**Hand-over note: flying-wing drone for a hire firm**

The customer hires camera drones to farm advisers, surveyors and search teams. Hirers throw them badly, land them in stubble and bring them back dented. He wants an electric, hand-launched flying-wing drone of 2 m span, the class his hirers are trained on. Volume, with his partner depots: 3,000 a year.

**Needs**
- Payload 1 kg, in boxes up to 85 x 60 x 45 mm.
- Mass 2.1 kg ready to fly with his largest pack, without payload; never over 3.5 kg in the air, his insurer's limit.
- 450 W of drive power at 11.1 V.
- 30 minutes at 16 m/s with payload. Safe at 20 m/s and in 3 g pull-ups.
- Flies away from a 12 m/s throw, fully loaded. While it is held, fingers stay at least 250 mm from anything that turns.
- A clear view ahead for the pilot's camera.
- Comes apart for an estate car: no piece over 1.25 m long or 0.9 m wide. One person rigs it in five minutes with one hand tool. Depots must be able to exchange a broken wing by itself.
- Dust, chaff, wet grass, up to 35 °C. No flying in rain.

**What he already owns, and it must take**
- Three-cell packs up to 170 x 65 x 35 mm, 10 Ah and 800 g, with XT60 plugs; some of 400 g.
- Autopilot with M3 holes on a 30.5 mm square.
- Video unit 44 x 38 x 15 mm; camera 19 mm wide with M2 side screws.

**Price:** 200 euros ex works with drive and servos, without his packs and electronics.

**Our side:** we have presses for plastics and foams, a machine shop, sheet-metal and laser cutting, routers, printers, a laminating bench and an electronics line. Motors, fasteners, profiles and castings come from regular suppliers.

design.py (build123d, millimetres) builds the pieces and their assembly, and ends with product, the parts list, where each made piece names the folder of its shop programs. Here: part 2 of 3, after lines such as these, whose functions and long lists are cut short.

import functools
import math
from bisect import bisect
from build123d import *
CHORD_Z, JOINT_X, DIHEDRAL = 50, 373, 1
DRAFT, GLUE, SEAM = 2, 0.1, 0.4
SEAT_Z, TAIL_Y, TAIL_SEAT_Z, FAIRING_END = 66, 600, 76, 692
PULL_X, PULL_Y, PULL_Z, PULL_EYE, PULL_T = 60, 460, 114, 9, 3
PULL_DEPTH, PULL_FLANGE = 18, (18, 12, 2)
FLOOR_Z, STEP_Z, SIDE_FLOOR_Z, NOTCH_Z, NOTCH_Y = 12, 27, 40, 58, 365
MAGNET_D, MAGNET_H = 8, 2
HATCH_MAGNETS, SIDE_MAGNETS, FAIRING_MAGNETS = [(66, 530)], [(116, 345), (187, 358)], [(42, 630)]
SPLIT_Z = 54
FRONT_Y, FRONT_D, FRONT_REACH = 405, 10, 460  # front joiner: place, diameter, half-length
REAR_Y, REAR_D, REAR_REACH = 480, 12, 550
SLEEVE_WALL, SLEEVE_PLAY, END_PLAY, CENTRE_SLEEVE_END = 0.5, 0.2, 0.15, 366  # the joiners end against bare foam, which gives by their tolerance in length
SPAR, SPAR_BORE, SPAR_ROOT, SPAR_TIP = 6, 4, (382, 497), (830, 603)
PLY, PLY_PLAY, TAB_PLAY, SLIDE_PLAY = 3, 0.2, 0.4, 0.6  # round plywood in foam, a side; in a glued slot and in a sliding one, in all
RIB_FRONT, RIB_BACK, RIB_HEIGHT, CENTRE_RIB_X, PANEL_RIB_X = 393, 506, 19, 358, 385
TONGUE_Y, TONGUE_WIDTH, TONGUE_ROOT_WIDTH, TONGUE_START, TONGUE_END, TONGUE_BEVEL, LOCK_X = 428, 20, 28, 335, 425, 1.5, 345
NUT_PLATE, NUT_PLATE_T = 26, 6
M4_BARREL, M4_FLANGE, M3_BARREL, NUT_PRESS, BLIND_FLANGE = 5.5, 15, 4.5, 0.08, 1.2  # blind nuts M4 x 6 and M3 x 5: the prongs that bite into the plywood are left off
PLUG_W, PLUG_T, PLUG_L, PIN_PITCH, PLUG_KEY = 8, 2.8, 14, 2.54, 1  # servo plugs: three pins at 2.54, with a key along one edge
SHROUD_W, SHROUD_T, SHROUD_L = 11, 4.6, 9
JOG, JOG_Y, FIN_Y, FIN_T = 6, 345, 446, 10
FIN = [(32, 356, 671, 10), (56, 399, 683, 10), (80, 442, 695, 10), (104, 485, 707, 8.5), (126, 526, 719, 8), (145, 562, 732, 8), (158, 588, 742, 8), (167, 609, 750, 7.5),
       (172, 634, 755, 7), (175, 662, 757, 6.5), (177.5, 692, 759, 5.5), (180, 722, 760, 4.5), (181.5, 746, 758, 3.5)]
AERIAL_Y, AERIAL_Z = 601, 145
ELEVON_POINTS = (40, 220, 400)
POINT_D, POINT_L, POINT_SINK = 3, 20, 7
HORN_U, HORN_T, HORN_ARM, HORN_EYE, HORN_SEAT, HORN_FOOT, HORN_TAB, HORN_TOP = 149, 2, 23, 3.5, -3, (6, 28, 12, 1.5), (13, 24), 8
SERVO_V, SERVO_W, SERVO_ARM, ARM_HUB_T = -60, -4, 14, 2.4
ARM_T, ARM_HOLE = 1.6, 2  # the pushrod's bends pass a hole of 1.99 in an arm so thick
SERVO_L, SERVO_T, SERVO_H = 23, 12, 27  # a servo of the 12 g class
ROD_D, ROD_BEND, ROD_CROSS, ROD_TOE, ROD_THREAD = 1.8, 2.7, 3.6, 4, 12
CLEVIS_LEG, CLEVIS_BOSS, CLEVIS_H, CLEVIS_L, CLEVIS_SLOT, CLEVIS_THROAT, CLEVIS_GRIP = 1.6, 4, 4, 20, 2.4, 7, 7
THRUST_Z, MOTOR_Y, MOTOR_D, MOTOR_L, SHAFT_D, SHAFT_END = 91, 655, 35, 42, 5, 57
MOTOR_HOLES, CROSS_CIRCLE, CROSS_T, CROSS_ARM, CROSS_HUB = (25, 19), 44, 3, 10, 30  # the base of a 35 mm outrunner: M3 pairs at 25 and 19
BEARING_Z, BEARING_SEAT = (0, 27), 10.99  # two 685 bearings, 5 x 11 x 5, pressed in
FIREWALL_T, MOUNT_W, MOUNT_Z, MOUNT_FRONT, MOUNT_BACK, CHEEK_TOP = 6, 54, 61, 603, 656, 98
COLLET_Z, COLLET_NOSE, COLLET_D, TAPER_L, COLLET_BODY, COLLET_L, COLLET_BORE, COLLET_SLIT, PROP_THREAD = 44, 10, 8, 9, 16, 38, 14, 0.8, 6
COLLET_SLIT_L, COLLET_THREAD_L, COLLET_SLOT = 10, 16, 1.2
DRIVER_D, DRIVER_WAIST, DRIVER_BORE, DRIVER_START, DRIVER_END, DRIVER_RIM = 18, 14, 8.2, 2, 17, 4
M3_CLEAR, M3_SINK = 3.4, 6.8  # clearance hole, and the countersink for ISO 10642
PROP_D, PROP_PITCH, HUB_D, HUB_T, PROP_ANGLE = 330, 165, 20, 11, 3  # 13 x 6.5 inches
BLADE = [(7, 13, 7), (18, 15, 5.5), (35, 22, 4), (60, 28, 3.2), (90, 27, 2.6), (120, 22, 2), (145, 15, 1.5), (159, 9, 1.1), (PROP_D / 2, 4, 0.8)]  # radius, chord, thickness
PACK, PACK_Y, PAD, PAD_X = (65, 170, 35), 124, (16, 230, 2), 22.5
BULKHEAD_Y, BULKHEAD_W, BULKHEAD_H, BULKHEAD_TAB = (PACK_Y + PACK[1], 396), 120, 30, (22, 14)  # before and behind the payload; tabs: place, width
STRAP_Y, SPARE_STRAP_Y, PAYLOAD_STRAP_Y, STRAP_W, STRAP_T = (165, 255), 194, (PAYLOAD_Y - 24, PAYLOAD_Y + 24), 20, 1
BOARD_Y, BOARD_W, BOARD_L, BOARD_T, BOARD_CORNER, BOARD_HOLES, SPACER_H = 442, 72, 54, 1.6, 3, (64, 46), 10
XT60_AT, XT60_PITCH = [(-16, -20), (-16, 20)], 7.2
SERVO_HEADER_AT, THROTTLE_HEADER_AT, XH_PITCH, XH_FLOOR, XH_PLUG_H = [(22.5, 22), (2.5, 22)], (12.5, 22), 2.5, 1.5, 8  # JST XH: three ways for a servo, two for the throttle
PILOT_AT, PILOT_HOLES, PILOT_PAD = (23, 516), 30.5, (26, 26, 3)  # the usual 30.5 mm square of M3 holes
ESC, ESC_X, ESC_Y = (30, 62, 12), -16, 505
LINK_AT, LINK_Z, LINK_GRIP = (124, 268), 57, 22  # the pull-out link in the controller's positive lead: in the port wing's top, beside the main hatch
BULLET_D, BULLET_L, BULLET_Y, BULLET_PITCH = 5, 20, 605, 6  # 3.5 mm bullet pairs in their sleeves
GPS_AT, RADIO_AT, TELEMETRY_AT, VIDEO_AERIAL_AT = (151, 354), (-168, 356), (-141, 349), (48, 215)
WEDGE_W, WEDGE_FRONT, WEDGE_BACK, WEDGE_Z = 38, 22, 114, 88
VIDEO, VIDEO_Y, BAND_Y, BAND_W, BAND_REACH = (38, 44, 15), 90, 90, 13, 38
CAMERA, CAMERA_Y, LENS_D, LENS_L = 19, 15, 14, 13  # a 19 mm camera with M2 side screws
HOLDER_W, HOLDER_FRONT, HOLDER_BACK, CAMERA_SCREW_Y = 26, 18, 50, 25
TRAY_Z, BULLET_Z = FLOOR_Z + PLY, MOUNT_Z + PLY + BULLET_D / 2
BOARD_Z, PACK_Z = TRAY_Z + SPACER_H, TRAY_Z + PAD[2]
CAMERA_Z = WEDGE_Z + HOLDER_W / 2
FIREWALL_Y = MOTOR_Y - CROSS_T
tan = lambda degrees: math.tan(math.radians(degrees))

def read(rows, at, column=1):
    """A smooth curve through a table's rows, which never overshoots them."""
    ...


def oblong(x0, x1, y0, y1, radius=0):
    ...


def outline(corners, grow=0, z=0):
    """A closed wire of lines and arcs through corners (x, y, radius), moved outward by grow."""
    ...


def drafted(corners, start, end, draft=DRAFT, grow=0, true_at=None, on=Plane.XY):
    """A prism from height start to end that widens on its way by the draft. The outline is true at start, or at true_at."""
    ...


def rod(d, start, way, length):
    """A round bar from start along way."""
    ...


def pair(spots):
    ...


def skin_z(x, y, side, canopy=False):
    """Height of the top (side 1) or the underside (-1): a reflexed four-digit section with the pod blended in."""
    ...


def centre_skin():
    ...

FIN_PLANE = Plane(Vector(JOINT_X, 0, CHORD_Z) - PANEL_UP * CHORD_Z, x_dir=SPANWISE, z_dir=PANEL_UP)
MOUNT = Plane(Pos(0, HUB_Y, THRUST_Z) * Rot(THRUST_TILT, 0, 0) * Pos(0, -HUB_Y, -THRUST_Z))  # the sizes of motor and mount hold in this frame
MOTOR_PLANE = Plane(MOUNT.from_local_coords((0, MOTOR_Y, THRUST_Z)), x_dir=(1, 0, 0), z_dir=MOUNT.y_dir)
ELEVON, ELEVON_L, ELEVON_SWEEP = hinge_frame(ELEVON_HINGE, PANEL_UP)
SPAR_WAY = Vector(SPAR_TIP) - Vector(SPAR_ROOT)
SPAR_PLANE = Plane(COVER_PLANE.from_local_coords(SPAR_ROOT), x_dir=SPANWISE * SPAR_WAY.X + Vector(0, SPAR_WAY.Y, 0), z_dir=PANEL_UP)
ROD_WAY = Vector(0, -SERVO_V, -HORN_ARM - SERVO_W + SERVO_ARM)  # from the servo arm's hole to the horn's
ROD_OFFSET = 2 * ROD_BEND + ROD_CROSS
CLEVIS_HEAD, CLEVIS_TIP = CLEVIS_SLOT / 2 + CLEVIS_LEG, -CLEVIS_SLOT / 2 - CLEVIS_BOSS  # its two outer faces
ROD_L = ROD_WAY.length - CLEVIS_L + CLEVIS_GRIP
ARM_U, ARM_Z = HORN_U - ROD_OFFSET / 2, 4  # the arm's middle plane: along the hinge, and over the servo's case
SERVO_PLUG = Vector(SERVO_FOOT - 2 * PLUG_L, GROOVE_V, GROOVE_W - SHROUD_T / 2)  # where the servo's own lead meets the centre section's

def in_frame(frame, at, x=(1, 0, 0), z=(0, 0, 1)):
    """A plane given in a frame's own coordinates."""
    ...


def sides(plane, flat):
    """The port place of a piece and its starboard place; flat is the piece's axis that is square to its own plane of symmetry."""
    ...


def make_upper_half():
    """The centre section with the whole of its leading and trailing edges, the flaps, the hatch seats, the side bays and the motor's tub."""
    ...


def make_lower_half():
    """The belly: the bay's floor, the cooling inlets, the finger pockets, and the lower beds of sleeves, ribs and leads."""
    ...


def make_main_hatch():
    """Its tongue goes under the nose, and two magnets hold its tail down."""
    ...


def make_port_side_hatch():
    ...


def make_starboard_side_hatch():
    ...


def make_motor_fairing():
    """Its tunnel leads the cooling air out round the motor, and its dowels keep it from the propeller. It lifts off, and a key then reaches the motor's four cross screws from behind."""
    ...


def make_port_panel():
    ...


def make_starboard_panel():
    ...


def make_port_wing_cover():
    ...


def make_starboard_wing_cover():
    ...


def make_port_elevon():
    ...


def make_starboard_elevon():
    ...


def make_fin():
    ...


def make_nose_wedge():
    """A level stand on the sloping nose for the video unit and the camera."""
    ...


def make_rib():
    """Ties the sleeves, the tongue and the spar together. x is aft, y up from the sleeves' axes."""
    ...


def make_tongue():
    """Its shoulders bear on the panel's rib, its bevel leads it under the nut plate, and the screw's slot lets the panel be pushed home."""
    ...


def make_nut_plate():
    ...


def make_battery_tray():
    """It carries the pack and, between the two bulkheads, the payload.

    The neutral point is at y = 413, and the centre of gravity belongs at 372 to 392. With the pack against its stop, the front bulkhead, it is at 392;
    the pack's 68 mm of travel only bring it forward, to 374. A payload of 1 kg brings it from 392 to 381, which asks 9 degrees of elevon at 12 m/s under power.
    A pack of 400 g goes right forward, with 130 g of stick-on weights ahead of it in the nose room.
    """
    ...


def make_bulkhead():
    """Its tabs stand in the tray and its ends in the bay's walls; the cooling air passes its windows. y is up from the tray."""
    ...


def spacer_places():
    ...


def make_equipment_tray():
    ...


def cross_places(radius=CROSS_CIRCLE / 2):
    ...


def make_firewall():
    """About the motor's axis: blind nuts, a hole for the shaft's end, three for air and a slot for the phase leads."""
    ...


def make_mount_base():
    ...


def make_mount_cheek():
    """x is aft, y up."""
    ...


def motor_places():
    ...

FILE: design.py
def make_motor_cross():
    with BuildPart() as cross:
        with BuildSketch() as star:
            Circle(CROSS_HUB / 2)
            for angle in (45, 135):
                SlotCenterToCenter(CROSS_CIRCLE, CROSS_ARM, rotation=angle)
            fillet([v for v in star.vertices() if abs(math.hypot(v.X, v.Y) - CROSS_HUB / 2) < 0.01 and min(abs(v.X), abs(v.Y)) > 1], 2)
            Circle(9 / 2, mode=Mode.SUBTRACT)
        extrude(amount=CROSS_T)
        with Locations(*[(x, y, CROSS_T) for x, y in cross_places()]):
            Hole(M3_CLEAR / 2)
        with Locations(*[Location((x, y, 0), (180, 0, 0)) for x, y in motor_places()]):
            CounterSinkHole(M3_CLEAR / 2, M3_SINK / 2, counter_sink_angle=90)
    return cross.part


def make_motor_stator():
    """Base, bearing tube and twelve wound teeth."""
    seat = BEARING_SEAT / 2
    with BuildPart() as stator:
        with BuildSketch(Plane.XZ):
            Polygon((seat + 0.3, 0), (MOTOR_D / 2 - 2, 0), (MOTOR_D / 2, 2), (MOTOR_D / 2, 5.5), (6.5, 5.5), (6.5, 10), (8.5, 10), (8.5, 30), (6.5, 30), (6.5, 32),
                    (seat + 0.3, 32), (seat, 31.7), (seat, BEARING_Z[1]), (4.5, BEARING_Z[1]), (4.5, 5), (seat, 5), (seat, 0.3), align=None)
        revolve(axis=Axis.Z)
        with Locations((0, 0, 20)):
            with PolarLocations(10.6, 12):
                Box(4.4, 3.8, 24)
            with PolarLocations(13.3, 12):
                Box(1.2, 5.4, 20)
        with Locations(*[(x, y, 5.5) for x, y in motor_places()]):
            Cylinder(3 / 2, 5.5, align=(Align.CENTER, Align.CENTER, Align.MAX), mode=Mode.SUBTRACT)
    return stator.part


def make_motor_rotor():
    """Bell with fourteen magnets and four vents, and the shaft with its clip groove."""
    r, s = MOTOR_D / 2, SHAFT_D / 2
    with BuildPart() as rotor:
        with BuildSketch(Plane.XZ):
            Polygon((0, -2), (s, -2), (s, -0.65), (1.6, -0.65), (1.6, 0), (s, 0), (s, 32), (3.4, 32), (3.4, 35), (r - 1.2, 35), (r - 1.2, 6.5), (r, 6.5), (r, 37), (r - 5, MOTOR_L - 1), (5, MOTOR_L - 1),
                    (5, MOTOR_L), (s, MOTOR_L), (s, SHAFT_END - 0.4), (s - 0.4, SHAFT_END), (0, SHAFT_END), align=None)
        revolve(axis=Axis.Z)
        with Locations((0, 0, 20)):
            with PolarLocations(15.5, 14):
                Box(2, 5, 20)
        with Locations((0, 0, 39)):
            with PolarLocations(10, 4):
                Cylinder(3.2, 10, mode=Mode.SUBTRACT)
    return rotor.part


def make_ring(outside, bore, length, lead_in=0):
    with BuildPart() as ring:
        with BuildSketch():
            Circle(outside / 2)
            Circle(bore / 2, mode=Mode.SUBTRACT)
        extrude(amount=length)
        if lead_in:
            chamfer(ring.edges().filter_by(GeomType.CIRCLE).group_by(SortBy.RADIUS)[-1], lead_in)
    return ring.part


def make_shaft_clip():
    with BuildPart() as clip:
        with BuildSketch():
            Circle(7 / 2)
            Circle(3.2 / 2, mode=Mode.SUBTRACT)
            Polygon((0, 0), (5, -3.5), (5, 3.5), align=None, mode=Mode.SUBTRACT)
        extrude(amount=0.6)
    return clip.part


def taper_r(z):
    return COLLET_NOSE / 2 - (COLLET_NOSE - COLLET_D) / 2 * z / TAPER_L


def taper_z(r):
    return TAPER_L * (COLLET_NOSE - 2 * r) / (COLLET_NOSE - COLLET_D)


def make_collet():
    """The nut draws its slit cone into the drive washer, which closes it on the motor's shaft. The thread is left-handed, and a screwdriver holds the stem by its slot."""
    t = PROP_THREAD / 2
    with BuildPart() as collet:
        with BuildSketch(Plane.XZ):
            Polygon((SHAFT_D / 2, 0), (taper_r(0), 0), (COLLET_D / 2, TAPER_L), (COLLET_D / 2, COLLET_BODY), (t, COLLET_BODY), (t, COLLET_L - 0.7), (t - 0.7, COLLET_L), (0, COLLET_L),
                    (0, COLLET_BORE + SHAFT_D / 2 * tan(20)), (SHAFT_D / 2, COLLET_BORE), align=None)
        revolve(axis=Axis.Z)
        for angle in (0, 90):
            Box(COLLET_SLIT, 2 * COLLET_NOSE, 2 * COLLET_SLIT_L, rotation=(0, 0, angle), mode=Mode.SUBTRACT)
        with Locations((0, 0, COLLET_L)):
            Box(COLLET_SLIT, 2 * PROP_THREAD, 2 * COLLET_SLOT, mode=Mode.SUBTRACT)
    return collet.part


def make_drive_washer():
    """In the collet's coordinates. Its knurled rim is gripped while the nut is drawn."""
    r, waist, bore = DRIVER_D / 2, DRIVER_WAIST / 2, DRIVER_BORE / 2
    with BuildPart() as washer:
        with BuildSketch(Plane.XZ):
            Polygon((taper_r(DRIVER_START), DRIVER_START), (waist - 0.5, DRIVER_START), (waist, DRIVER_START + 0.5), (waist, DRIVER_END - DRIVER_RIM - r + waist),
                    (r, DRIVER_END - DRIVER_RIM), (r, DRIVER_END), (bore, DRIVER_END), (bore, taper_z(bore)), align=None)
        revolve(axis=Axis.Z)
    return washer.part


def make_propeller():
    def section(r, chord, thick):
        pitch = min(math.atan(PROP_PITCH / (2 * math.pi * r)), math.radians(34))
        return Wire([Edge.make_ellipse(chord / 2, thick / 2, Plane((r, 0, HUB_T / 2), x_dir=(0, math.cos(pitch), math.sin(pitch)), z_dir=(1, 0, 0)))])

    blade = Solid.make_loft([section(*row) for row in BLADE])
    with BuildPart() as propeller:
        Cylinder(HUB_D / 2, HUB_T, align=(Align.CENTER, Align.CENTER, Align.MIN))
        with PolarLocations(0, 2):
            add(blade)
        Hole((PROP_THREAD + 0.1) / 2)
    return propeller.part


# ================================================================ Elevon drive
def make_servo_case():
    """z is the output's axis, x runs aft; the case's top is z = 0."""
    with BuildPart() as case:
        with Locations(((SERVO_L - SERVO_T) / 2, 0, -4)):
            Box(SERVO_L, SERVO_T, SERVO_H - 4, align=(Align.CENTER, Align.CENTER, Align.MAX))
            with Locations((0, 0, -4)):
                Box(SERVO_L + 9, SERVO_T, 2)
                with GridLocations(SERVO_L + 5, 1, 2, 1):
                    Cylinder(1, 2, mode=Mode.SUBTRACT)
        with BuildSketch(Plane.XY.offset(-4)):
            Circle(SERVO_T / 2 - 0.3)
            with Locations((6, 0)):
                Circle(3)
        extrude(amount=4)
        Cylinder(4.9 / 2, 6, align=(Align.CENTER, Align.CENTER, Align.MAX), mode=Mode.SUBTRACT)
    return case.part


def make_servo_output():
    with BuildPart() as shaft:
        with BuildSketch(Plane.XZ):
            Polygon((0, -5.9), (2.4, -5.9), (2.4, 3.2), (2.1, 3.5), (1, 3.5), (1, -1.5), (0, -1.5), align=None)
        revolve(axis=Axis.Z)
    return shaft.part


def make_servo_arm():
    """On the output's 4.8 mm spline; it points along x."""
    with BuildPart() as arm:
        with BuildSketch(Plane.XY.offset(ARM_Z - ARM_T / 2)):
            Circle(3.75)
            Polygon((0, -3.6), (SERVO_ARM, -2.6), (SERVO_ARM, 2.6), (0, 3.6), align=None)
            with Locations((SERVO_ARM, 0)):
                Circle(2.7)
            with Locations((SERVO_ARM, 0), (SERVO_ARM - 3.5, 0), (SERVO_ARM - 7, 0)):
                Circle(ARM_HOLE / 2, mode=Mode.SUBTRACT)
        extrude(amount=ARM_T)
        with Locations((0, 0, 0.5)):
            Cylinder(3.75, ARM_Z + ARM_HUB_T / 2 - 0.5, align=(Align.CENTER, Align.CENTER, Align.MIN))
            Cylinder(2.4, 3, align=(Align.CENTER, Align.CENTER, Align.MIN), mode=Mode.SUBTRACT)
        Hole(2.2 / 2)
    return arm.part


def make_pushrod():
    """A Z-bend along x through the servo arm, and an M2 thread at the far end of y."""
    with BuildPart() as pushrod:
        with BuildLine() as path:
            FilletPolyline((-ROD_OFFSET, -ROD_BEND - ROD_TOE), (-ROD_OFFSET, 0), (0, 0), (0, ROD_L), radius=ROD_BEND)
        with BuildSketch(Plane(path.wire() @ 0, z_dir=path.wire() % 0)):
            Circle(ROD_D / 2)
        sweep()
        with BuildSketch(Plane.XZ.offset(-ROD_L)):
            Circle(2 / 2)
        extrude(amount=ROD_THREAD)
    return pushrod.part


def clevis_blank():
    with BuildPart() as clevis:
        with BuildSketch():
            add(Face(outline([(2.2, -CLEVIS_L, 0.4), (2.2, -CLEVIS_THROAT - 6, 0), (CLEVIS_HEAD, -CLEVIS_THROAT - 2, 0), (CLEVIS_HEAD, 3, 0), (CLEVIS_TIP, 3, 0), (CLEVIS_TIP, -3, 0),
                              (-CLEVIS_HEAD, -CLEVIS_THROAT - 2, 0), (-2.2, -CLEVIS_THROAT - 6, 0), (-2.2, -CLEVIS_L, 0.4)])))
            with Locations((0, 3)):
                Rectangle(CLEVIS_SLOT, 2 * (CLEVIS_THROAT + 3), mode=Mode.SUBTRACT)
        extrude(amount=CLEVIS_H / 2, taper=1)
        mirror(about=Plane.XY)
    return clevis.part


def make_clevis():
    """Its pin, an M2 screw along x, is tapped into the thick leg; the pushrod screws in along y, and a nut locks it."""
    with BuildPart() as clevis:
        add(clevis_blank())
        add([rod(2, (0, 0, 0), (-1, 0, 0), 8), rod(2.1, (0, 0, 0), (1, 0, 0), 8), rod(2, (0, -CLEVIS_L, 0), (0, 1, 0), CLEVIS_L)], mode=Mode.SUBTRACT)
    return clevis.part


def make_horn():
    """In the hinge's frame: x aft, y up, z along the hinge. Its tab passes up through the elevon."""
    front, back, width, thick = HORN_FOOT
    eye, root = Vector(0, -HORN_ARM), [Vector(front + 3, HORN_SEAT - 0.5), Vector(back - 0.5, HORN_SEAT - 0.5), Vector(back - 0.5, HORN_SEAT - 2)]
    tangent = lambda p, way: eye + ((p - eye).normalized() * HORN_EYE).rotate(Axis.Z, way * math.degrees(math.acos(HORN_EYE / (p - eye).length)))
    with BuildPart() as horn:
        with BuildSketch():
            with BuildLine():
                Polyline(tangent(root[0], 1), *root, tangent(root[-1], -1))
                ThreePointArc(tangent(root[-1], -1), eye - Vector(0, HORN_EYE), tangent(root[0], 1))
            make_face()
            add(Face(outline([(HORN_TAB[0], HORN_SEAT - 1, 0), (HORN_TAB[1], HORN_SEAT - 1, 0), (HORN_TAB[1], HORN_TOP, 2), (HORN_TAB[0], HORN_TOP, 2)])))
            with Locations(eye):
                Circle(2.1 / 2, mode=Mode.SUBTRACT)
        extrude(amount=HORN_T / 2, both=True)
        with BuildSketch(Plane.XY.offset(HORN_T / 2)):
            add(Face(outline(oblong(front, back, HORN_SEAT - thick, HORN_SEAT))))
        extrude(amount=-HORN_T)
        for side in (1, -1):
            add(drafted(oblong(front, back, HORN_SEAT - thick, HORN_SEAT), side * HORN_T / 2, side * width / 2, -0.6))
    return horn.part


def make_hinge_point(fork):
    """Half of a pinned nylon hinge point: the pin lies along x, the fork's shank toward -y and the blade's toward +y."""
    way = -1 if fork else 1
    with BuildPart() as half:
        add(rod(POINT_D - 0.05, (0, way * 2.3, 0), (0, way, 0), POINT_L - 2.3))
        with BuildSketch(Plane.YZ):
            Circle(1.9)
            with Locations((way * 1.6, 0)):
                Rectangle(3.2, 1.6)
        extrude(amount=1.2 if fork else 0.45, both=True)
        if fork:
            Box(1.1, 4.4, 4, mode=Mode.SUBTRACT)
        add(rod(1 if fork else 1.1, (-1.1, 0, 0), (1, 0, 0), 2.2), mode=Mode.ADD if fork else Mode.SUBTRACT)
    return half.part


# ================================================================ Electrics
def make_power_board():
    with BuildPart() as board:
        with BuildSketch():
            RectangleRounded(BOARD_W, BOARD_L, BOARD_CORNER)
            with GridLocations(*BOARD_HOLES, 2, 2):
                Circle(3.2 / 2, mode=Mode.SUBTRACT)
            with Locations(*XT60_AT), GridLocations(XT60_PITCH, 1, 2, 1):
                Circle(4.5 / 2, mode=Mode.SUBTRACT)
            with Locations(*SERVO_HEADER_AT), GridLocations(XH_PITCH, 1, 3, 1):
                Circle(0.95 / 2, mode=Mode.SUBTRACT)
            with Locations(THROTTLE_HEADER_AT), GridLocations(XH_PITCH, 1, 2, 1):
                Circle(1 / 2, mode=Mode.SUBTRACT)
        extrude(amount=BOARD_T)
    return board.part


def xt60_outline(grow):
    return Face(outline([(-7.8, -1.6, 0), (-5.3, -4.1, 0), (7.8, -4.1, 0), (7.8, 4.1, 0), (-5.3, 4.1, 0), (-7.8, 1.6, 0)], grow))


def make_xt60(male):
    """Keyed by its two cut corners; the solder cups point to -z, and a mated pair is 24 long."""
    with BuildPart() as plug:
        extrude(xt60_outline(0), 16 if male else 8, dir=(0, 0, 1))
        with BuildSketch(Plane.XY.offset(8)):
            add(xt60_outline(-0.9 if male else -1))
        extrude(amount=8 if male else 7.8, mode=Mode.SUBTRACT if male else Mode.ADD)
        with GridLocations(XT60_PITCH, 1, 2, 1):
            Cylinder(4.4 / 2, 3.5, align=(Align.CENTER, Align.CENTER, Align.MAX))
            with Locations((0, 0, 8)):
                Cylinder(3.5 / 2, 7 if male else 7.8, align=(Align.CENTER, Align.CENTER, Align.MIN), mode=Mode.ADD if male else Mode.SUBTRACT)
    return plug.part


def make_link_plug():
    """An XT60 plug whose two cups are bridged inside its grip. The eye keeps wet fingers from slipping."""
    with BuildPart() as plug:
        add(make_xt60(True))
        Box(15, 7.5, 5, align=(Align.CENTER, Align.CENTER, Align.MAX))
        Box(15, 4, LINK_GRIP, align=(Align.CENTER, Align.CENTER, Align.MAX))
        add(rod(8, (0, -5, 8 - LINK_GRIP), (0, 1, 0), 10), mode=Mode.SUBTRACT)
    return plug.part


def make_bullet_pair():
    """Plug and socket, mated, along z."""
    with BuildPart() as bullets:
        r = BULLET_D / 2
        with BuildSketch(Plane.XZ):
            Polygon((0, 0), (r - 0.6, 0), (r, 2), (r, 12), (r - 0.3, 12.3), (r, 12.6), (r, BULLET_L - 2), (r - 0.6, BULLET_L), (0, BULLET_L), align=None)
        revolve(axis=Axis.Z)
    return bullets.part


def servo_key(grow):
    """A servo socket's section, with its key."""
    w, t = PLUG_W / 2, PLUG_T / 2
    return Face(outline([(-w, -t, 0), (w, -t, 0), (w, t - PLUG_KEY, 0), (w + PLUG_KEY, t - PLUG_KEY, 0), (w + PLUG_KEY, t, 0), (-w, t, 0)], grow))


def make_servo_socket():
    """On the servo's own lead. Its mouth is z = 0."""
    with BuildPart() as socket:
        extrude(servo_key(0), PLUG_L, dir=(0, 0, 1))
        with GridLocations(PIN_PITCH, 1, 3, 1):
            Cylinder(0.9 / 2, 7, align=(Align.CENTER, Align.CENTER, Align.MIN), mode=Mode.SUBTRACT)
            Cone(1, 0.9 / 2, 0.8, align=(Align.CENTER, Align.CENTER, Align.MIN), mode=Mode.SUBTRACT)
    return socket.part


def make_servo_plug():
    """On the centre section's lead. Its pins stand on z = 0, in a shroud that takes the socket one way only."""
    with BuildPart() as plug:
        with Locations((PLUG_KEY / 2, 0, -PLUG_L)):
            Box(SHROUD_W, SHROUD_T, PLUG_L + SHROUD_L, align=(Align.CENTER, Align.CENTER, Align.MIN))
        extrude(servo_key(GLUE), SHROUD_L, dir=(0, 0, 1), mode=Mode.SUBTRACT)
        with GridLocations(PIN_PITCH, 1, 3, 1):
            Cylinder(0.9 / 2, 6, align=(Align.CENTER, Align.CENTER, Align.MIN))
    return plug.part


def make_xh(ways, header):
    """A JST XH header, or the lead's plug as it sits in it: two ribs key the plug to slots in the header's wall."""
    span, up = XH_PITCH * (ways - 1), (Align.CENTER, Align.CENTER, Align.MIN)
    play, mode = (2 * GLUE, Mode.SUBTRACT) if header else (0, Mode.ADD)
    with BuildPart() as half:
        if header:
            with Locations((0, -0.5)):
                Box(span + 4.9, 5.75, 7, align=up)
        with Locations((0, -0.5, XH_FLOOR)):
            Box(span + 3.1 + play, 4 + play, XH_PLUG_H, align=up, mode=mode)
            with Locations((-span / 2, 2), (span / 2, 2)):
                Box(0.8 + play, 1.8, XH_PLUG_H, align=up, mode=mode)
        with Locations((0, 0, -3.4)), GridLocations(XH_PITCH, 1, ways, 1):
            Cylinder(0.9 / 2, 9.6 if header else 10.2, align=up, mode=Mode.ADD if header else Mode.SUBTRACT)
    return half.part


def make_unit(size, radius, *tops):
    """A bought unit that stands on z = 0, with raised parts (x, y, width, length, height) on it."""
    with BuildPart() as unit:
        with BuildSketch():
            RectangleRounded(size[0], size[1], radius)
        extrude(amount=size[2])
        for x, y, *box in tops:
            with Locations((x, y, size[2])):
                Box(*box, align=(Align.CENTER, Align.CENTER, Align.MIN))
    return unit.part


def make_battery():
    with BuildPart() as pack:
        Box(*PACK, align=(Align.CENTER, Align.MIN, Align.MIN))
        fillet(pack.edges(), 3)
    return pack.part


def make_strap(height):
    """Under the tray and round a load of that height; z = 0 is the tray's top."""
    with BuildPart() as strap:
        with BuildSketch(Plane.XZ):
            corner = 3 if height else 0.3
            loop = [(-PACK[0] / 2, -PLY, 0.3), (PACK[0] / 2, -PLY, 0.3), (PACK[0] / 2, height, corner), (-PACK[0] / 2, height, corner)]
            add(Face(outline(loop, STRAP_T)))
            add(Face(outline(loop)), mode=Mode.SUBTRACT)
        extrude(amount=STRAP_W / 2, both=True)
    return strap.part


def make_autopilot():
    with BuildPart() as board:
        add(make_unit((37, 37, BOARD_T), 3, (0, 0, 10, 10, 1.4), (0, 9, 3, 3, 1), (0, -15.5, 14, 5, 4), (15.5, 0, 5, 12, 4), (-15.5, 0, 5, 18, 4), (0, 15.5, 9, 6, 3)))
        with GridLocations(PILOT_HOLES, PILOT_HOLES, 2, 2):
            Hole(3.2 / 2)
    return board.part


def make_video_unit():
    width, length, height = VIDEO
    with BuildPart() as unit:
        add(make_unit(VIDEO, 4))
        chamfer(unit.edges().group_by(Axis.Z)[-1], 1)
        with Locations((0, 0, height)), GridLocations(5, 31, 6, 2):
            Box(2, 10, 2, mode=Mode.SUBTRACT)
        add([rod(4, (x, length / 2, height - 5), (0, 1, 0), 4) for x in (-13, 13)])
    return unit.part


def make_video_strap():
    """Over the video unit, with its ends stuck to the nose."""
    half, top, deck = VIDEO[0] / 2, WEDGE_Z + VIDEO[2], skin_z(0, BAND_Y, 1)
    with BuildPart() as tails:
        with Locations(*[(side * (half + BAND_REACH + 0.2) / 2, BAND_Y, deck) for side in (1, -1)]):
            Box(BAND_REACH - half - 0.2, BAND_W, 30)
        add(centre_skin().moved(Pos(0, 0, GLUE + STRAP_T)), mode=Mode.INTERSECT)
    with BuildPart() as strap:
        with BuildSketch(Plane.XZ.offset(-BAND_Y)):
            loop = [(-half, deck - 12, 0), (half, deck - 12, 0), (half, top, 1), (-half, top, 1)]
            add(Face(outline(loop, STRAP_T)))
            add(Face(outline(loop)), mode=Mode.SUBTRACT)
        extrude(amount=BAND_W / 2, both=True)
        add(tails.part)
        add(centre_skin().moved(Pos(0, 0, GLUE)), mode=Mode.SUBTRACT)
    return strap.part


def make_camera():
    """It looks along -y from y = 0."""
    with BuildPart() as camera:
        Box(CAMERA, CAMERA + 1, CAMERA, align=(Align.CENTER, Align.MIN, Align.CENTER))
        fillet(camera.edges().filter_by(Axis.Y), 2)
        add([rod(LENS_D - 2, (0, 0, 0), (0, -1, 0), LENS_L - 5), rod(LENS_D, (0, 5 - LENS_L, 0), (0, -1, 0), 5)])
        add(rod(LENS_D - 4, (0, -LENS_L, 0), (0, 1, 0), 1), mode=Mode.SUBTRACT)
        add([rod(2, (side * CAMERA / 2, CAMERA_SCREW_Y - CAMERA_Y, 0), (-side, 0, 0), 4) for side in (1, -1)], mode=Mode.SUBTRACT)
    return camera.part


def make_camera_holder():
    """A printed hood round the camera's axis, in the nose's y."""
    with BuildPart() as holder:
        with BuildSketch(Plane.XZ.offset(-HOLDER_BACK)):
            add(Face(outline([(-HOLDER_W / 2, -HOLDER_W / 2, 1), (HOLDER_W / 2, -HOLDER_W / 2, 1), (HOLDER_W / 2, HOLDER_W / 2, 5), (-HOLDER_W / 2, HOLDER_W / 2, 5)])))
        extrude(amount=HOLDER_BACK - HOLDER_FRONT)
        with BuildSketch(Plane.XZ.offset(3 - HOLDER_BACK)):
            RectangleRounded(CAMERA + TAB_PLAY, CAMERA + TAB_PLAY, 1.5)
        extrude(amount=HOLDER_BACK, mode=Mode.SUBTRACT)
        with BuildSketch(Plane.XY.offset(CAMERA / 2 - 1)):
            with Locations((0, HOLDER_FRONT)):
                SlotOverall(26, CAMERA - 2, rotation=90)
        extrude(amount=HOLDER_W, mode=Mode.SUBTRACT)
        add([rod(2.4, (-HOLDER_W, CAMERA_SCREW_Y, 0), (1, 0, 0), 2 * HOLDER_W), rod(7, (0, HOLDER_BACK, -4), (0, -1, 0), 4)], mode=Mode.SUBTRACT)
    return holder.part


def make_radio_aerial():
    """A foot that is stuck on, and the whisker, which leans 11 degrees from z toward +y."""
    with BuildPart() as aerial:
        add(make_unit((8, 12, 3), 2))
        add(rod(2, (0, 0, 1), (0, 0.2, 1), 36))
    return aerial.part


# ================================================================ Fittings
def make_pull_anchor():
    """A blade with an eye, pushed up through the hatch until its flange bears under the roof. The eye's axis is z, and the flange lies toward -y."""
    length, width, thick = PULL_FLANGE
    flange = oblong(-length / 2, length / 2, -PULL_DEPTH - thick, -PULL_DEPTH)
    with BuildPart() as anchor:
        with BuildSketch():
            Circle(PULL_EYE / 2)
            Rectangle(PULL_EYE, PULL_DEPTH, align=(Align.CENTER, Align.MAX))
            add(Face(outline(flange)))
            Circle(3.2 / 2, mode=Mode.SUBTRACT)
        extrude(amount=PULL_T / 2, both=True)
        for side in (1, -1):
            add(drafted(flange, side * PULL_T / 2, side * width / 2, -0.6))
    return anchor.part


def make_spar():
    with BuildPart() as spar:
        with BuildSketch(Plane.YZ):
            Rectangle(SPAR, SPAR)
            Circle(SPAR_BORE / 2, mode=Mode.SUBTRACT)
        extrude(amount=SPAR_WAY.length)
    return spar.part


def make_blind_nut(thread, barrel, flange, length):
    """The flange stands on z = 0, and the barrel points to -z."""
    with BuildPart() as nut:
        Cylinder(flange / 2, BLIND_FLANGE, align=(Align.CENTER, Align.CENTER, Align.MIN))
        Cylinder(barrel / 2, length, align=(Align.CENTER, Align.CENTER, Align.MAX))
        chamfer(nut.edges().sort_by(Axis.Z)[0], 0.3)
        Hole(thread / 2)
    return nut.part


def make_hexagon(flats, thread, length):
    with BuildPart() as nut:
        with BuildSketch():
            RegularPolygon(flats / 2, 6, major_radius=False)
            Circle(thread / 2, mode=Mode.SUBTRACT)
        extrude(amount=length)
    return nut.part


def make_lock_nut():
    """M6 left-hand, with a nylon insert in its collar."""
    with BuildPart() as nut:
        add(make_hexagon(10, PROP_THREAD, 5.2))
        with Locations((0, 0, 5.2)):
            Cone(9.4 / 2, 8 / 2, 1.8, align=(Align.CENTER, Align.CENTER, Align.MIN))
        Hole(PROP_THREAD / 2)
    return nut.part


def make_screw(d, length, head_d, head_h, kind):
    """A cap, round (pan or button) or countersunk head."""
    r, h = d / 2, head_d / 2
    head = {"cap": [(r, 0), (h, 0), (h, head_h * 0.9), (h * 0.9, head_h), (0, head_h)], "round": [(r, 0), (h, 0), (h, head_h * 0.3), (h * 0.85, head_h * 0.65), (h * 0.5, head_h), (0, head_h)],
            "sunk": [(r, -head_h), (h, 0), (0, 0)]}[kind]
    with BuildPart() as screw:
        with BuildSketch(Plane.XZ):
            Polygon((0, -length), (r * 0.78, -length), (r, r * 0.22 - length), *head, align=None)
        revolve(axis=Axis.Z)
        with BuildSketch(Plane.XY.offset(head[-1][1])):
            RegularPolygon(d * 0.35, 6, major_radius=False)
        extrude(amount=-head_h * 0.55, mode=Mode.SUBTRACT)
    return screw.part


def make_magnet():
    with BuildPart() as magnet:
        Cylinder(MAGNET_D / 2, MAGNET_H, align=(Align.CENTER, Align.CENTER, Align.MIN))
        chamfer(magnet.edges().filter_by(GeomType.CIRCLE), 0.15)
    return magnet.part


# ================================================================ Assembly
if __name__ == "__main__":
    foam = {"Upper half": make_upper_half(), "Lower half": make_lower_half(), "Main hatch": make_main_hatch(), "Motor fairing": make_motor_fairing(),
            "Port side hatch": make_port_side_hatch(), "Starboard side hatch": make_starboard_side_hatch(), "Port panel": make_port_panel(), "Starboard panel": make_starboard_panel(),
            "Port wing cover": make_port_wing_cover(), "Starboard wing cover": make_starboard_wing_cover(), "Port elevon": make_port_elevon(), "Starboard elevon": make_starboard_elevon(),
            "Fin": make_fin(), "Nose wedge": make_nose_wedge()}
    copies = lambda places, piece: [place * piece for place in places]
    spanwise = lambda x, y, z=SPLIT_Z: Plane((x, y, z), x_dir=(0, 1, 0), z_dir=(1, 0, 0))
    on_motor = lambda z, x=0, y=0: MOTOR_PLANE.location * Pos(x, y, z)
    on_board = lambda x, y, z=0: Pos(x, BOARD_Y + y, BOARD_Z + BOARD_T + z)
    sleeve = lambda d, length: make_ring(d + 2 * SLEEVE_WALL, d + SLEEVE_PLAY, length)
    over = Rot(180, 0, 0)
    sleeve_roots = JOINT_X + 1, JOINT_X + FIN_T / 2 + 1
    fins = sides(in_frame(FIN_PLANE, (0, 0, 0), x=(0, 1, 0), z=(1, 0, 0)), "z")
    points = [sides(in_frame(ELEVON, (u, 0, 0)), "x")[k] for k in (0, 1) for u in ELEVON_POINTS]
    servo = in_frame(ELEVON, (ARM_U - ARM_Z, SERVO_V, SERVO_W), x=(0, 1, 0), z=(1, 0, 0))
    arm = in_frame(ELEVON, (ARM_U - ARM_Z, SERVO_V, SERVO_W), x=(0, 0, -1), z=(1, 0, 0))
    rod_up = Vector(1, 0, 0).cross(ROD_WAY)
    pushrod = in_frame(ELEVON, (HORN_U, SERVO_V, SERVO_W - SERVO_ARM), z=rod_up)
    clevis = in_frame(ELEVON, (HORN_U, 0, -HORN_ARM), z=rod_up)
    pulls = pair([(PULL_X, PULL_Y)])
    magnets = [(x, y, SEAT_Z) for x, y in pair(HATCH_MAGNETS) + pair(SIDE_MAGNETS)] + [(x, y, TAIL_SEAT_Z) for x, y in pair(FAIRING_MAGNETS)]
    hub_z = COLLET_Z + DRIVER_END
    m2x5, m2x6, m3x6 = make_screw(2, 5, 4, 1.6, "round"), make_screw(2, 6, 4, 1.6, "round"), make_screw(3, 6, 5.7, 1.65, "round")
    servo_plugs = sides(in_frame(ELEVON, SERVO_PLUG, x=(0, 1, 0), z=(1, 0, 0)), "y")
    mount = MOUNT.location

    assembly = Compound(children=[
        Location() * foam["Upper half"],  # Upper half-1
        Location() * foam["Lower half"],  # Lower half-1
        Location() * foam["Main hatch"],  # Main hatch-1
        Location() * foam["Motor fairing"],  # Motor fairing-1
        Location() * foam["Port side hatch"],  # Port side hatch-1
        Location() * foam["Starboard side hatch"],  # Starboard side hatch-1
        Location() * foam["Port panel"],  # Port panel-1
        Location() * foam["Starboard panel"],  # Starboard panel-1
        Location() * foam["Port wing cover"],  # Port wing cover-1
        Location() * foam["Starboard wing cover"],  # Starboard wing cover-1
        Location() * foam["Port elevon"],  # Port elevon-1
        Location() * foam["Starboard elevon"],  # Starboard elevon-1
        fins[0] * foam["Fin"],  # Port fin-1
        fins[1] * foam["Fin"],  # Starboard fin-1
        Location() * foam["Nose wedge"],  # Nose wedge-1
        spanwise(-FRONT_REACH, FRONT_Y).location * make_ring(FRONT_D, FRONT_D - 2, 2 * FRONT_REACH, 0.6),  # Front joiner-1
        spanwise(-REAR_REACH, REAR_Y).location * make_ring(REAR_D, REAR_D - 2, 2 * REAR_REACH, 0.6),  # Rear joiner-1
        spanwise(-CENTRE_SLEEVE_END, FRONT_Y).location * sleeve(FRONT_D, 2 * CENTRE_SLEEVE_END),  # Front centre sleeve-1
        spanwise(-CENTRE_SLEEVE_END, REAR_Y).location * sleeve(REAR_D, 2 * CENTRE_SLEEVE_END),  # Rear centre sleeve-1
        *copies(sides(spanwise(sleeve_roots[0], FRONT_Y), "y"), sleeve(FRONT_D, FRONT_REACH - sleeve_roots[0])),  # Front panel sleeve
        *copies(sides(spanwise(sleeve_roots[1], REAR_Y), "y"), sleeve(REAR_D, REAR_REACH - sleeve_roots[1])),  # Rear panel sleeve
        *copies(sides(SPAR_PLANE, "y"), make_spar()),  # Spar
        *copies([spanwise(x, 0).location for x in (CENTRE_RIB_X, -CENTRE_RIB_X - PLY, PANEL_RIB_X, -PANEL_RIB_X - PLY)], make_rib()),  # Rib
        *copies(sides(Plane((LOCK_X, TONGUE_Y, SPLIT_Z - PLY)), "y"), make_tongue()),  # Tongue
        *copies([Pos(x, y, SPLIT_Z) for x, y in pair([(LOCK_X, TONGUE_Y)])], make_nut_plate()),  # Nut plate
        *copies([Pos(x, y, SPLIT_Z + NUT_PLATE_T) for x, y in pair([(LOCK_X, TONGUE_Y)])], make_blind_nut(4, M4_BARREL + NUT_PRESS, M4_FLANGE, NUT_PLATE_T)),  # Panel nut

        *copies([Pos(x, y, SPLIT_Z - PLY) * over for x, y in pair([(LOCK_X, TONGUE_Y)])], make_ring(9, 4.3, 0.8)),  # Panel washer
        *copies([Pos(x, y, SPLIT_Z - PLY - 0.8) * over for x, y in pair([(LOCK_X, TONGUE_Y)])], make_screw(4, 12, 7, 4, "cap")),  # Panel screw
        *copies(points, make_hinge_point(True)),  # Hinge fork
        *copies(points, make_hinge_point(False)),  # Hinge blade
        *copies(sides(servo, "y"), make_servo_case()),  # Servo case
        *copies(sides(servo, "y"), make_servo_output()),  # Servo output
        *copies(sides(arm, "y"), make_servo_arm()),  # Servo arm
        *copies(sides(arm.offset(ARM_Z + ARM_HUB_T / 2), "y"), m2x5),  # Arm screw
        *copies(sides(pushrod, "z"), make_pushrod()),  # Pushrod
        *copies(sides(clevis, "z"), make_clevis()),  # Clevis
        *copies(sides(in_frame(clevis, (CLEVIS_HEAD, 0, 0), x=(0, 1, 0), z=(1, 0, 0)), "y"), make_screw(2, 8, 4, 1.6, "round")),  # Clevis screw
        *copies(sides(in_frame(clevis, (0, -CLEVIS_L, 0), z=(0, -1, 0)), "y"), make_hexagon(4, 2, 1.6)),  # Clevis nut
        *copies(sides(in_frame(ELEVON, (HORN_U, 0, 0), x=(0, 1, 0), z=(1, 0, 0)), "z"), make_horn()),  # Horn
        mount * Pos(0, 0, MOUNT_Z) * make_mount_base(),  # Mount base-1
        *copies([mount * spanwise(x, 0, 0).location for x in (MOUNT_W / 2 - PLY, -MOUNT_W / 2)], make_mount_cheek()),  # Mount cheek
        mount * Plane.XZ.offset(-FIREWALL_Y).location * Pos(0, THRUST_Z, 0) * make_firewall(),  # Firewall-1
        *copies([on_motor(-CROSS_T - FIREWALL_T, x, y) * over for x, y in cross_places()], make_blind_nut(3, M3_BARREL + NUT_PRESS, 10, 5)),  # Firewall nut
        on_motor(-CROSS_T) * make_motor_cross(),  # Motor cross-1
        *copies([on_motor(0, x, y) for x, y in cross_places()], make_screw(3, 10, 5.5, 3, "cap")),  # Cross screw
        *copies([on_motor(-CROSS_T, x, y) * over for x, y in motor_places()], make_screw(3, 8, 6.72, 1.86, "sunk")),  # Motor screw
        on_motor(0) * make_motor_stator(),  # Motor stator-1
        on_motor(0) * make_motor_rotor(),  # Motor rotor-1
        *copies([on_motor(z) for z in BEARING_Z], make_ring(11, 7.1, 5)),  # Bearing outer ring
        *copies([on_motor(z) for z in BEARING_Z], make_ring(6.9, SHAFT_D, 5)),  # Bearing inner ring
        on_motor(-0.6) * make_shaft_clip(),  # Shaft clip-1
        on_motor(COLLET_Z) * make_collet(),  # Collet-1
        on_motor(COLLET_Z) * make_drive_washer(),  # Drive washer-1
        on_motor(hub_z) * Rot(0, 0, PROP_ANGLE) * make_propeller(),  # Propeller-1
        on_motor(hub_z + HUB_T) * make_ring(18, 6.4, 1.6),  # Propeller washer-1
        on_motor(hub_z + HUB_T + 1.6) * make_lock_nut(),  # Propeller nut-1
        Pos(0, 0, FLOOR_Z) * make_battery_tray(),  # Battery tray-1
        *copies([Plane.XZ.offset(-y - PLY).location * Pos(0, TRAY_Z, 0) for y in BULKHEAD_Y], make_bulkhead()),  # Bulkhead
        *copies([Pos(x, y, TRAY_Z) for x, y in pair([(PAD_X, BULKHEAD_Y[0] - PLY - PAD[1] / 2)])], make_unit(PAD, 2)),  # Battery pad
        Pos(0, PACK_Y, PACK_Z) * make_battery(),  # Battery-1
        *copies([Pos(0, y, TRAY_Z) for y in STRAP_Y], make_strap(PAD[2] + PACK[2])),  # Battery strap
        *copies([Pos(0, y, TRAY_Z) for y in PAYLOAD_STRAP_Y], make_strap(0)),  # Payload strap
        Pos(0, 0, FLOOR_Z) * make_equipment_tray(),  # Equipment tray-1
        *copies([Pos(x, y, TRAY_Z) for x, y in spacer_places()], make_hexagon(5.5, 3, SPACER_H)),  # Spacer
        *copies([Pos(x, y, FLOOR_Z) * over for x, y in spacer_places()], make_screw(3, 8, 5.7, 1.65, "round")),  # Tray screw
        *copies([Pos(x, y, BOARD_Z + BOARD_T) for x, y in spacer_places()], m3x6),  # Board screw
        Pos(0, BOARD_Y, BOARD_Z) * make_power_board(),  # Power board-1
        on_board(*XT60_AT[0]) * make_xt60(True),  # Battery inlet-1
        on_board(*XT60_AT[0], 24) * over * make_xt60(False),  # Battery plug-1
        on_board(*XT60_AT[1]) * make_xt60(False),  # Controller outlet-1
        on_board(*XT60_AT[1], 24) * over * make_xt60(True),  # Controller plug-1
        Pos(*LINK_AT, LINK_Z) * Rot(0, 0, 90) * make_xt60(False),  # Link socket-1
        Pos(*LINK_AT, LINK_Z + 24) * Rot(0, 0, 90) * over * make_link_plug(),  # Link plug-1
        *copies([on_board(*at) for at in SERVO_HEADER_AT], make_xh(3, True)),  # Servo header
        *copies([on_board(*at) for at in SERVO_HEADER_AT], make_xh(3, False)),  # Servo lead plug
        on_board(*THROTTLE_HEADER_AT) * make_xh(2, True),  # Throttle header-1
        on_board(*THROTTLE_HEADER_AT) * make_xh(2, False),  # Throttle plug-1
        *copies(servo_plugs, make_servo_socket()),  # Servo socket
        *copies(servo_plugs, make_servo_plug()),  # Servo plug
        Pos(*PILOT_AT, STEP_Z) * make_unit(PILOT_PAD, 2),  # Damping pad-1
        Pos(*PILOT_AT, STEP_Z + PILOT_PAD[2]) * make_autopilot(),  # Autopilot-1
        Pos(ESC_X, ESC_Y + ESC[1] / 2, STEP_Z) * make_unit((*ESC[:2], ESC[2] - 3), 3, *[(x, 4, 2, 40, 3) for x in (-12, -6, 0, 6, 12)]),  # Speed controller-1
        *copies([mount * Pos(k * BULLET_PITCH, BULLET_Y, BULLET_Z) * Rot(-90, 0, 0) for k in (-1, 0, 1)], make_bullet_pair()),  # Phase connector
        Pos(*GPS_AT, SIDE_FLOOR_Z) * make_unit((28, 28, 5), 3, (0, 0, 25, 25, 4)),  # Satellite receiver-1
        Pos(*RADIO_AT, SIDE_FLOOR_Z) * make_unit((14, 26, 4), 1, (0, 0, 8, 12, 1.5)),  # Radio receiver-1
        Pos(*TELEMETRY_AT, SIDE_FLOOR_Z) * make_unit((20, 38, 6), 2, (0, -4, 15, 18, 2)),  # Telemetry radio-1
        fins[1] * Pos(AERIAL_Y, AERIAL_Z, -read(FIN, AERIAL_Z, 3) / 2) * Rot(0, 180, 0) * make_radio_aerial(),  # Radio aerial-1
        *copies([Pos(x, y, FLOOR_Z) for x, y in pair([VIDEO_AERIAL_AT])], make_unit((8, 28, 8), 3)),  # Video aerial
        Pos(0, VIDEO_Y, WEDGE_Z) * make_video_unit(),  # Video unit-1
        Location() * make_video_strap(),  # Video strap-1
        Pos(0, 0, CAMERA_Z) * make_camera_holder(),  # Camera holder-1
        Pos(0, CAMERA_Y, CAMERA_Z) * make_camera(),  # Camera-1
        *copies(sides(spanwise(HOLDER_W / 2, CAMERA_SCREW_Y, CAMERA_Z), "y"), m2x6),  # Camera screw
        *copies([Pos(x, y, z - MAGNET_H) for x, y, z in magnets] + [Pos(*at) for at in magnets], make_magnet()),  # Magnet
        *copies([spanwise(x, y, PULL_Z).location for x, y in pulls], make_pull_anchor()),  # Pull anchor
    ])

    # ============================================================ The product
    def many(name, count, first=1):
        return [f"{name}-{k}" for k in range(first, first + count)]

    def made(name, material, finish, **more):
        return {name: {"folder": name.lower().replace(" ", "_"), "material": material, "finish": finish, **more}}

    def bought(what, finish, material, grams, **more):
        return {"bought": what, "finish": finish, "material": material, "grams": grams, **more}

    def tapped(d, pitch, start, end, male=False):
        return {"male": male, "d": d, "pitch": pitch, "from": list(start), "to": list(end)}

    def put(names, way, travel, **more):
        return {"put": [names] if isinstance(names, str) else names, "from": list(way), "travel": travel, **more}

    def first(*names):
        return {"put": list(names)}

    def group(name, *steps):
        return {"group": name, "steps": list(steps)}

    def lead(d, colour, *spots):
        """A cable on the airframe: straight runs between spots, with a bend of about three diameters' radius at each."""
        spots = [Vector(p) for p in spots]
        legs = [b - a for a, b in zip(spots, spots[1:])]
        through = [(spots[0], legs[0])]
        for k, (corner, a, b) in enumerate(zip(spots[1:], legs, legs[1:])):
            turn = a.get_angle(b)
            back = min(3.4 * d * max(1, tan(turn / 2)), a.length * (0.48 if k else 0.96), b.length * (0.48 if b is not legs[-1] else 0.96))
            a, b = a.normalized(), b.normalized()
            through += [(corner - a * back, a), *[(corner + (b - a).normalized() * back * tan(turn / 4), a + b)] * (turn > 45), (corner + b * back, b)]
        return {"d": d, "finish": f"{colour} plastic", "through": [["airframe", list(p), list(w.normalized())] for p, w in [*through, (spots[-1], legs[-1])]]}

    def ribbon(colours, across, *spots, start=()):
        """Cores of 1.1 side by side, each moved by across from the last; at the first spots, by the steps in start."""
        spots, across = [Vector(p) for p in spots], Vector(across)
        square = lambda a, b: across - across.project_to_line(b - a)
        steps = [square(*spots[:2]), *[across] * (len(spots) - 2), square(*spots[-2:])]
        steps[:len(start)] = map(Vector, start)
        return [lead(1.1, colour, *(p + step * (k - (len(colours) - 1) / 2) for p, step in zip(spots, steps))) for k, colour in enumerate(colours)]

    UP, DOWN, FORE = (0, 0, 1), (0, 0, -1), (0, -1, 0)
    SIDES = [("Port", 1, 1), ("Starboard", 2, -1)]  # name, number of the copy, sign of x
    seen = lambda v, s: [s * Vector(v).X, Vector(v).Y, Vector(v).Z]
    on_elevon = lambda s, *uvw: seen(ELEVON.from_local_coords(uvw), s)
    hinge_axis = lambda s: [s * c for c in seen(ELEVON.x_dir, s)]  # a positive turn lifts the trailing edge on both sides
    elevon_points = lambda n: range(1 + len(ELEVON_POINTS) * (n - 1), 1 + len(ELEVON_POINTS) * n)
    ASTERN, AHEAD, on_mount = list(MOUNT.y_dir), list(-MOUNT.y_dir), lambda *at: MOUNT.from_local_coords(at)  # along the motor's shaft
    CHARCOAL, MOTOR, SERVO = "#55585e paint", "brushless outrunner motor 3542, 850 rpm/V, 11.1 V 50 A", "metal-gear servo 12 g, 5 V 1 A, 0.3 N m, with gearbox 300:1 and potentiometer"
    carbon = lambda what, area, length: bought(f"carbon fibre tube {what} x {length:.0f}", "#1b1b1d plastic", "carbon fibre", round(area * length * 0.00155, 1))
    wall = lambda outside, bore: math.pi / 4 * (outside ** 2 - bore ** 2)
    sleeve_of = lambda d, length: carbon(f"{d + 2 * SLEEVE_WALL:g} x {d + SLEEVE_PLAY:g}", wall(d + 2 * SLEEVE_WALL, d + SLEEVE_PLAY), length)

    pieces = {}
    for name in foam:
        if name != "Fin":
            pieces |= made(name, "foam", "#e8e8ec plastic" if name == "Nose wedge" else CHARCOAL)
    for name, colour in (("Port fin", "#f2b817 paint"), ("Starboard fin", "#1a1c1e paint")):
        pieces[name] = {"folder": "fin", "material": "foam", "finish": colour}
    for name in ("Rib", "Tongue", "Nut plate", "Bulkhead", "Mount base", "Mount cheek", "Firewall", "Battery tray", "Equipment tray"):
        pieces |= made(name, "plywood", "plywood")
    pieces |= made("Motor cross", "aluminium 6061-T6", "aluminium") | made("Drive washer", "aluminium 6061-T6", "black paint")
    pieces |= made("Collet", "aluminium 6061-T6", "aluminium", threads=[tapped(PROP_THREAD, 1, (0, 0, COLLET_L - COLLET_THREAD_L), (0, 0, COLLET_L), True)])
    pieces |= made("Pushrod", "stainless spring steel 301", "stainless steel", threads=[tapped(2, 0.4, (0, ROD_L - ROD_THREAD, 0), (0, ROD_L, 0), True)])
    pieces |= made("Clevis", "PA6", "white plastic", threads=[tapped(2, 0.4, (0, -CLEVIS_L, 0), (0, -CLEVIS_THROAT, 0)), tapped(2, 0.4, (-CLEVIS_SLOT / 2, 0, 0), (CLEVIS_TIP, 0, 0))])
    pieces |= made("Horn", "PA6-GF30", "white plastic") | made("Pull anchor", "PA6", "black plastic") | made("Camera holder", "PETG", "#8fe51c plastic") | made("Power board", "FR4", "green plastic")
    pieces |= {
        "Front joiner": carbon(f"{FRONT_D} x {FRONT_D - 2}", wall(FRONT_D, FRONT_D - 2), 2 * FRONT_REACH),
        "Rear joiner": carbon(f"{REAR_D} x {REAR_D - 2}", wall(REAR_D, REAR_D - 2), 2 * REAR_REACH),
        "Front centre sleeve": sleeve_of(FRONT_D, 2 * CENTRE_SLEEVE_END), "Rear centre sleeve": sleeve_of(REAR_D, 2 * CENTRE_SLEEVE_END),
        "Front panel sleeve": sleeve_of(FRONT_D, FRONT_REACH - sleeve_roots[0]), "Rear panel sleeve": sleeve_of(REAR_D, REAR_REACH - sleeve_roots[1]),
        "Spar": carbon(f"{SPAR} square, bore {SPAR_BORE}", SPAR ** 2 - wall(SPAR_BORE, 0), SPAR_WAY.length),
        "Panel nut": bought("blind nut M4 x 6, flange 15", "zinc steel", "steel", 2.1, threads=[tapped(4, 0.7, (0, 0, -NUT_PLATE_T), (0, 0, BLIND_FLANGE))]),
        "Firewall nut": bought("blind nut M3", "zinc steel", "steel", 0.9, threads=[tapped(3, 0.5, (0, 0, -5), (0, 0, BLIND_FLANGE))]),
        "Panel screw": {"bought": "ISO4762 M4x12"}, "Cross screw": {"bought": "ISO4762 M3x10"}, "Motor screw": {"bought": "ISO10642 M3x8"}, "Tray screw": {"bought": "ISO7380 M3x8"},
        "Board screw": {"bought": "ISO7380 M3x6"}, "Arm screw": {"bought": "ISO7045 M2x5"}, "Clevis screw": {"bought": "ISO7045 M2x8"}, "Camera screw": {"bought": "ISO7045 M2x6"},
        "Clevis nut": {"bought": "ISO4032 M2"},
        "Propeller washer": bought("large washer ISO 7093, 6.4 x 18 x 1.6", "zinc steel", "steel", 2.8),
        "Propeller nut": bought("nylon-insert lock nut M6, left-hand", "zinc steel", "steel", 2.4, threads=[tapped(PROP_THREAD, 1, (0, 0, 0), (0, 0, 7))]),
        "Panel washer": {"bought": "ISO7089 M4"}, "Magnet": {"bought": f"MAGNET {MAGNET_D}x{MAGNET_H}"}, "Shaft clip": {"bought": "DIN6799 3.2"},
        "Bearing outer ring": {"bought": "BEARING 685"}, "Bearing inner ring": {"bought": "BEARING 685"},
        "Spacer": bought("aluminium hexagon spacer M3 x 10", "aluminium", "aluminium", 0.5, threads=[tapped(3, 0.5, (0, 0, 0), (0, 0, SPACER_H))]),
        "Hinge fork": bought("pinned nylon hinge point 3 mm", "white plastic", "PA6", 0.2), "Hinge blade": bought("pinned nylon hinge point 3 mm", "white plastic", "PA6", 0.15),
        "Servo case": bought(SERVO, "black plastic", "ABS", 10.5), "Servo output": bought(SERVO, "brass", "brass", 1.2, threads=[tapped(2, 0.4, (0, 0, 3.5), (0, 0, -1.5))]),
        "Servo arm": bought("splined servo arm 14 mm", "white plastic", "PA6", 0.3),
        "Motor stator": bought(MOTOR, "blackened steel", "steel", 76, threads=[tapped(3, 0.5, (x, y, 0), (x, y, 5.5)) for x, y in motor_places()]),
        "Motor rotor": bought(MOTOR, "blackened steel", "steel", 58),
        "Propeller": bought("right-hand propeller 13 x 6.5", "#26282c plastic", "PA6-GF30", 25),
        "Battery": bought("lithium-polymer battery pack 3S 11.1 V 10000 mAh 20C", "#2a55a8 plastic", "lithium polymer", 800),
        "Battery strap": bought("hook-and-loop strap 20 mm", "black fabric", "fabric", 3, flexible=True),
        "Payload strap": bought("hook-and-loop strap 20 mm", "black fabric", "fabric", 3, flexible=True),
        "Battery pad": bought("self-adhesive hook-and-loop tape 16 mm, both halves", "black fabric", "fabric", 2.5),
        "Damping pad": bought("double-sided damping tape 3 mm", "#404040 plastic", "foam", 0.3),
        "Video strap": bought("hook-and-loop strap 13 mm", "#d8283c fabric", "fabric", 1, flexible=True),
        "Battery inlet": bought("XT60 connector, male, 60 A", "yellow plastic", "PA6", 3.5), "Battery plug": bought("XT60 lead plug, female, 60 A", "yellow plastic", "PA6", 3.5),
        "Controller outlet": bought("XT60 connector, female, 60 A", "yellow plastic", "PA6", 3.5), "Controller plug": bought("XT60 lead plug, male, 60 A", "yellow plastic", "PA6", 3.5),
        "Link socket": bought("XT60 connector, female, 60 A", "yellow plastic", "PA6", 3.5), "Link plug": bought("XT60 arming plug, male, bridged, 60 A, with grip", "#d8283c plastic", "PA6", 6),
        "Servo header": bought("JST XH header, 3 way, keyed, 3 A", "white plastic", "PA6", 0.4), "Servo lead plug": bought("JST XH lead plug, 3 way, keyed, 3 A", "white plastic", "PA6", 0.4),
        "Throttle header": bought("JST XH header, 2 way, keyed, 3 A", "white plastic", "PA6", 0.3), "Throttle plug": bought("JST XH lead plug, 2 way, keyed, 3 A", "white plastic", "PA6", 0.3),
        "Servo socket": bought("servo lead socket, 3 way, keyed, 3 A", "black plastic", "PA6", 0.5), "Servo plug": bought("servo lead plug, 3 pin, shrouded and keyed, 3 A", "black plastic", "PA6", 1),
        "Autopilot": bought("autopilot board 5 V 0.3 A, 30.5 mm holes, with gyros, accelerometers and barometer", "#1c2c5c plastic", "FR4", 9),
        "Speed controller": bought("brushless speed controller 11.1 V 50 A, with brake and low-voltage cut-off", "#b02020 plastic", "aluminium", 55),
        "Phase connector": bought("bullet connector pair 3.5 mm in shrink sleeve, 60 A", "black plastic", "brass", 1.5),
        "Satellite receiver": bought("satellite receiver 5 V 50 mA", "#c8b090 plastic", "ceramic", 14),
        "Radio receiver": bought("radio control receiver 5 V 100 mA", "black plastic", "FR4", 4),
        "Telemetry radio": bought("telemetry radio with built-in aerial 5 V 150 mA", "#1c2c5c plastic", "FR4", 10),
        "Radio aerial": bought("whisker aerial 2.4 GHz", "#d8404c plastic", "PVC", 1), "Video aerial": bought("stub aerial 5.8 GHz", "black plastic", "ABS", 3.5),
        "Video unit": bought("digital video transmitter 11.1 V 8 W", "#d4d6da paint", "aluminium", 38),
        "Camera": bought("pilot camera 19 mm, fed by the video transmitter", "black plastic", "aluminium", 8,
                         threads=[tapped(2, 0.4, (s * CAMERA / 2, CAMERA_SCREW_Y - CAMERA_Y, 0), (s * (CAMERA / 2 - 4), CAMERA_SCREW_Y - CAMERA_Y, 0)) for s in (1, -1)]),
    }

    bodies = {"airframe": ["Upper half-1"],
              "propeller": ["Motor rotor-1", *many("Bearing inner ring", 2), "Shaft clip-1", "Collet-1", "Drive washer-1", "Propeller-1", "Propeller washer-1", "Propeller nut-1"]}
    # The propeller is right-handed, so it pushes forward when it turns clockwise as seen from behind. Its drag then tightens the left-hand nut
    joints = [{"name": "propeller", "type": "hinge", "on": "airframe", "moves": "propeller", "at": list(on_mount(0, MOTOR_Y + 16, THRUST_Z)), "axis": AHEAD}]
    # The motor gives 0.011 N m an ampere, and about 20 N of standing thrust at 7500 rpm. A servo gives 0.3 N m at stall, 0.13 N m steadily and 60 degrees in 0.12 s,
    # through a linkage of 14 to 23 (0.49 N m at the hinge); full throw at 22 m/s asks 0.14 N m at the hinge
    drives = [{"joint": "propeller", "by": ["Motor stator-1", "Motor rotor-1"], "rated": 0.4, "peak": 0.56, "speed": 45000}]
    loops = []
    # Screws in metal threads are set with medium thread-locker; the panel screws have a nylon patch, and the clevis screws are pivots that the nylon grips
    glued = lambda base, *names: [[name, base, "glue"] for name in names]
    held = len(magnets)
    lids = ["Main hatch-1"] * 2 * len(HATCH_MAGNETS) + ["Port side hatch-1"] * len(SIDE_MAGNETS) + ["Starboard side hatch-1"] * len(SIDE_MAGNETS) + ["Motor fairing-1"] * 2 * len(FAIRING_MAGNETS)
    joins = [*glued("Upper half-1", "Lower half-1", "Front centre sleeve-1", "Rear centre sleeve-1", *many("Rib", 2), *many("Nut plate", 2), "Mount base-1", *many("Mount cheek", 2), "Nose wedge-1",
                    "Port fin-1", "Starboard fin-1", "Video strap-1", "Link socket-1", *many("Magnet", held)),
             *glued("Lower half-1", "Satellite receiver-1", "Radio receiver-1", "Telemetry radio-1", "Battery tray-1", "Equipment tray-1", "Speed controller-1", *many("Video aerial", 2),
                    *many("Bulkhead", 2), "Damping pad-1"),
             *glued("Battery tray-1", *many("Bulkhead", 2), *many("Battery pad", 2)), *glued("Battery-1", *many("Battery pad", 2)), *glued("Damping pad-1", "Autopilot-1"),
             *glued("Firewall-1", "Mount base-1", *many("Mount cheek", 2)), *glued("Mount base-1", *many("Mount cheek", 2)),
             *glued("Nose wedge-1", "Video unit-1", "Camera holder-1"), *glued("Starboard fin-1", "Radio aerial-1"), *glued("Main hatch-1", *many("Pull anchor", 2)),
             *[[f"Magnet-{held + k}", lid, "glue"] for k, lid in enumerate(lids, 1)], *[[f"Magnet-{held + k}", f"Magnet-{k}", "magnet"] for k in range(1, held + 1)],
             *[[nut, "Firewall-1", how] for nut in many("Firewall nut", 4) for how in ("press", "glue")], *[[ring, "Motor stator-1", "press"] for ring in many("Bearing outer ring", 2)],
             ["Collet-1", "Motor rotor-1", "clamp"],  # closed by the propeller's nut through the drive washer's cone
             *[[name, "Power board-1", "solder"] for name in ("Battery inlet-1", "Controller outlet-1", *many("Servo header", 2), "Throttle header-1")],
             ["Battery plug-1", "Battery inlet-1", "press"], ["Controller plug-1", "Controller outlet-1", "press"], ["Link plug-1", "Link socket-1", "press"], ["Throttle plug-1", "Throttle header-1", "press"],
             *[[strap, name, "tie"] for strap in many("Battery strap", 2) for name in ("Battery-1", "Battery tray-1")], *[[strap, "Battery tray-1", "tie"] for strap in many("Payload strap", 2)]]
    wings = []
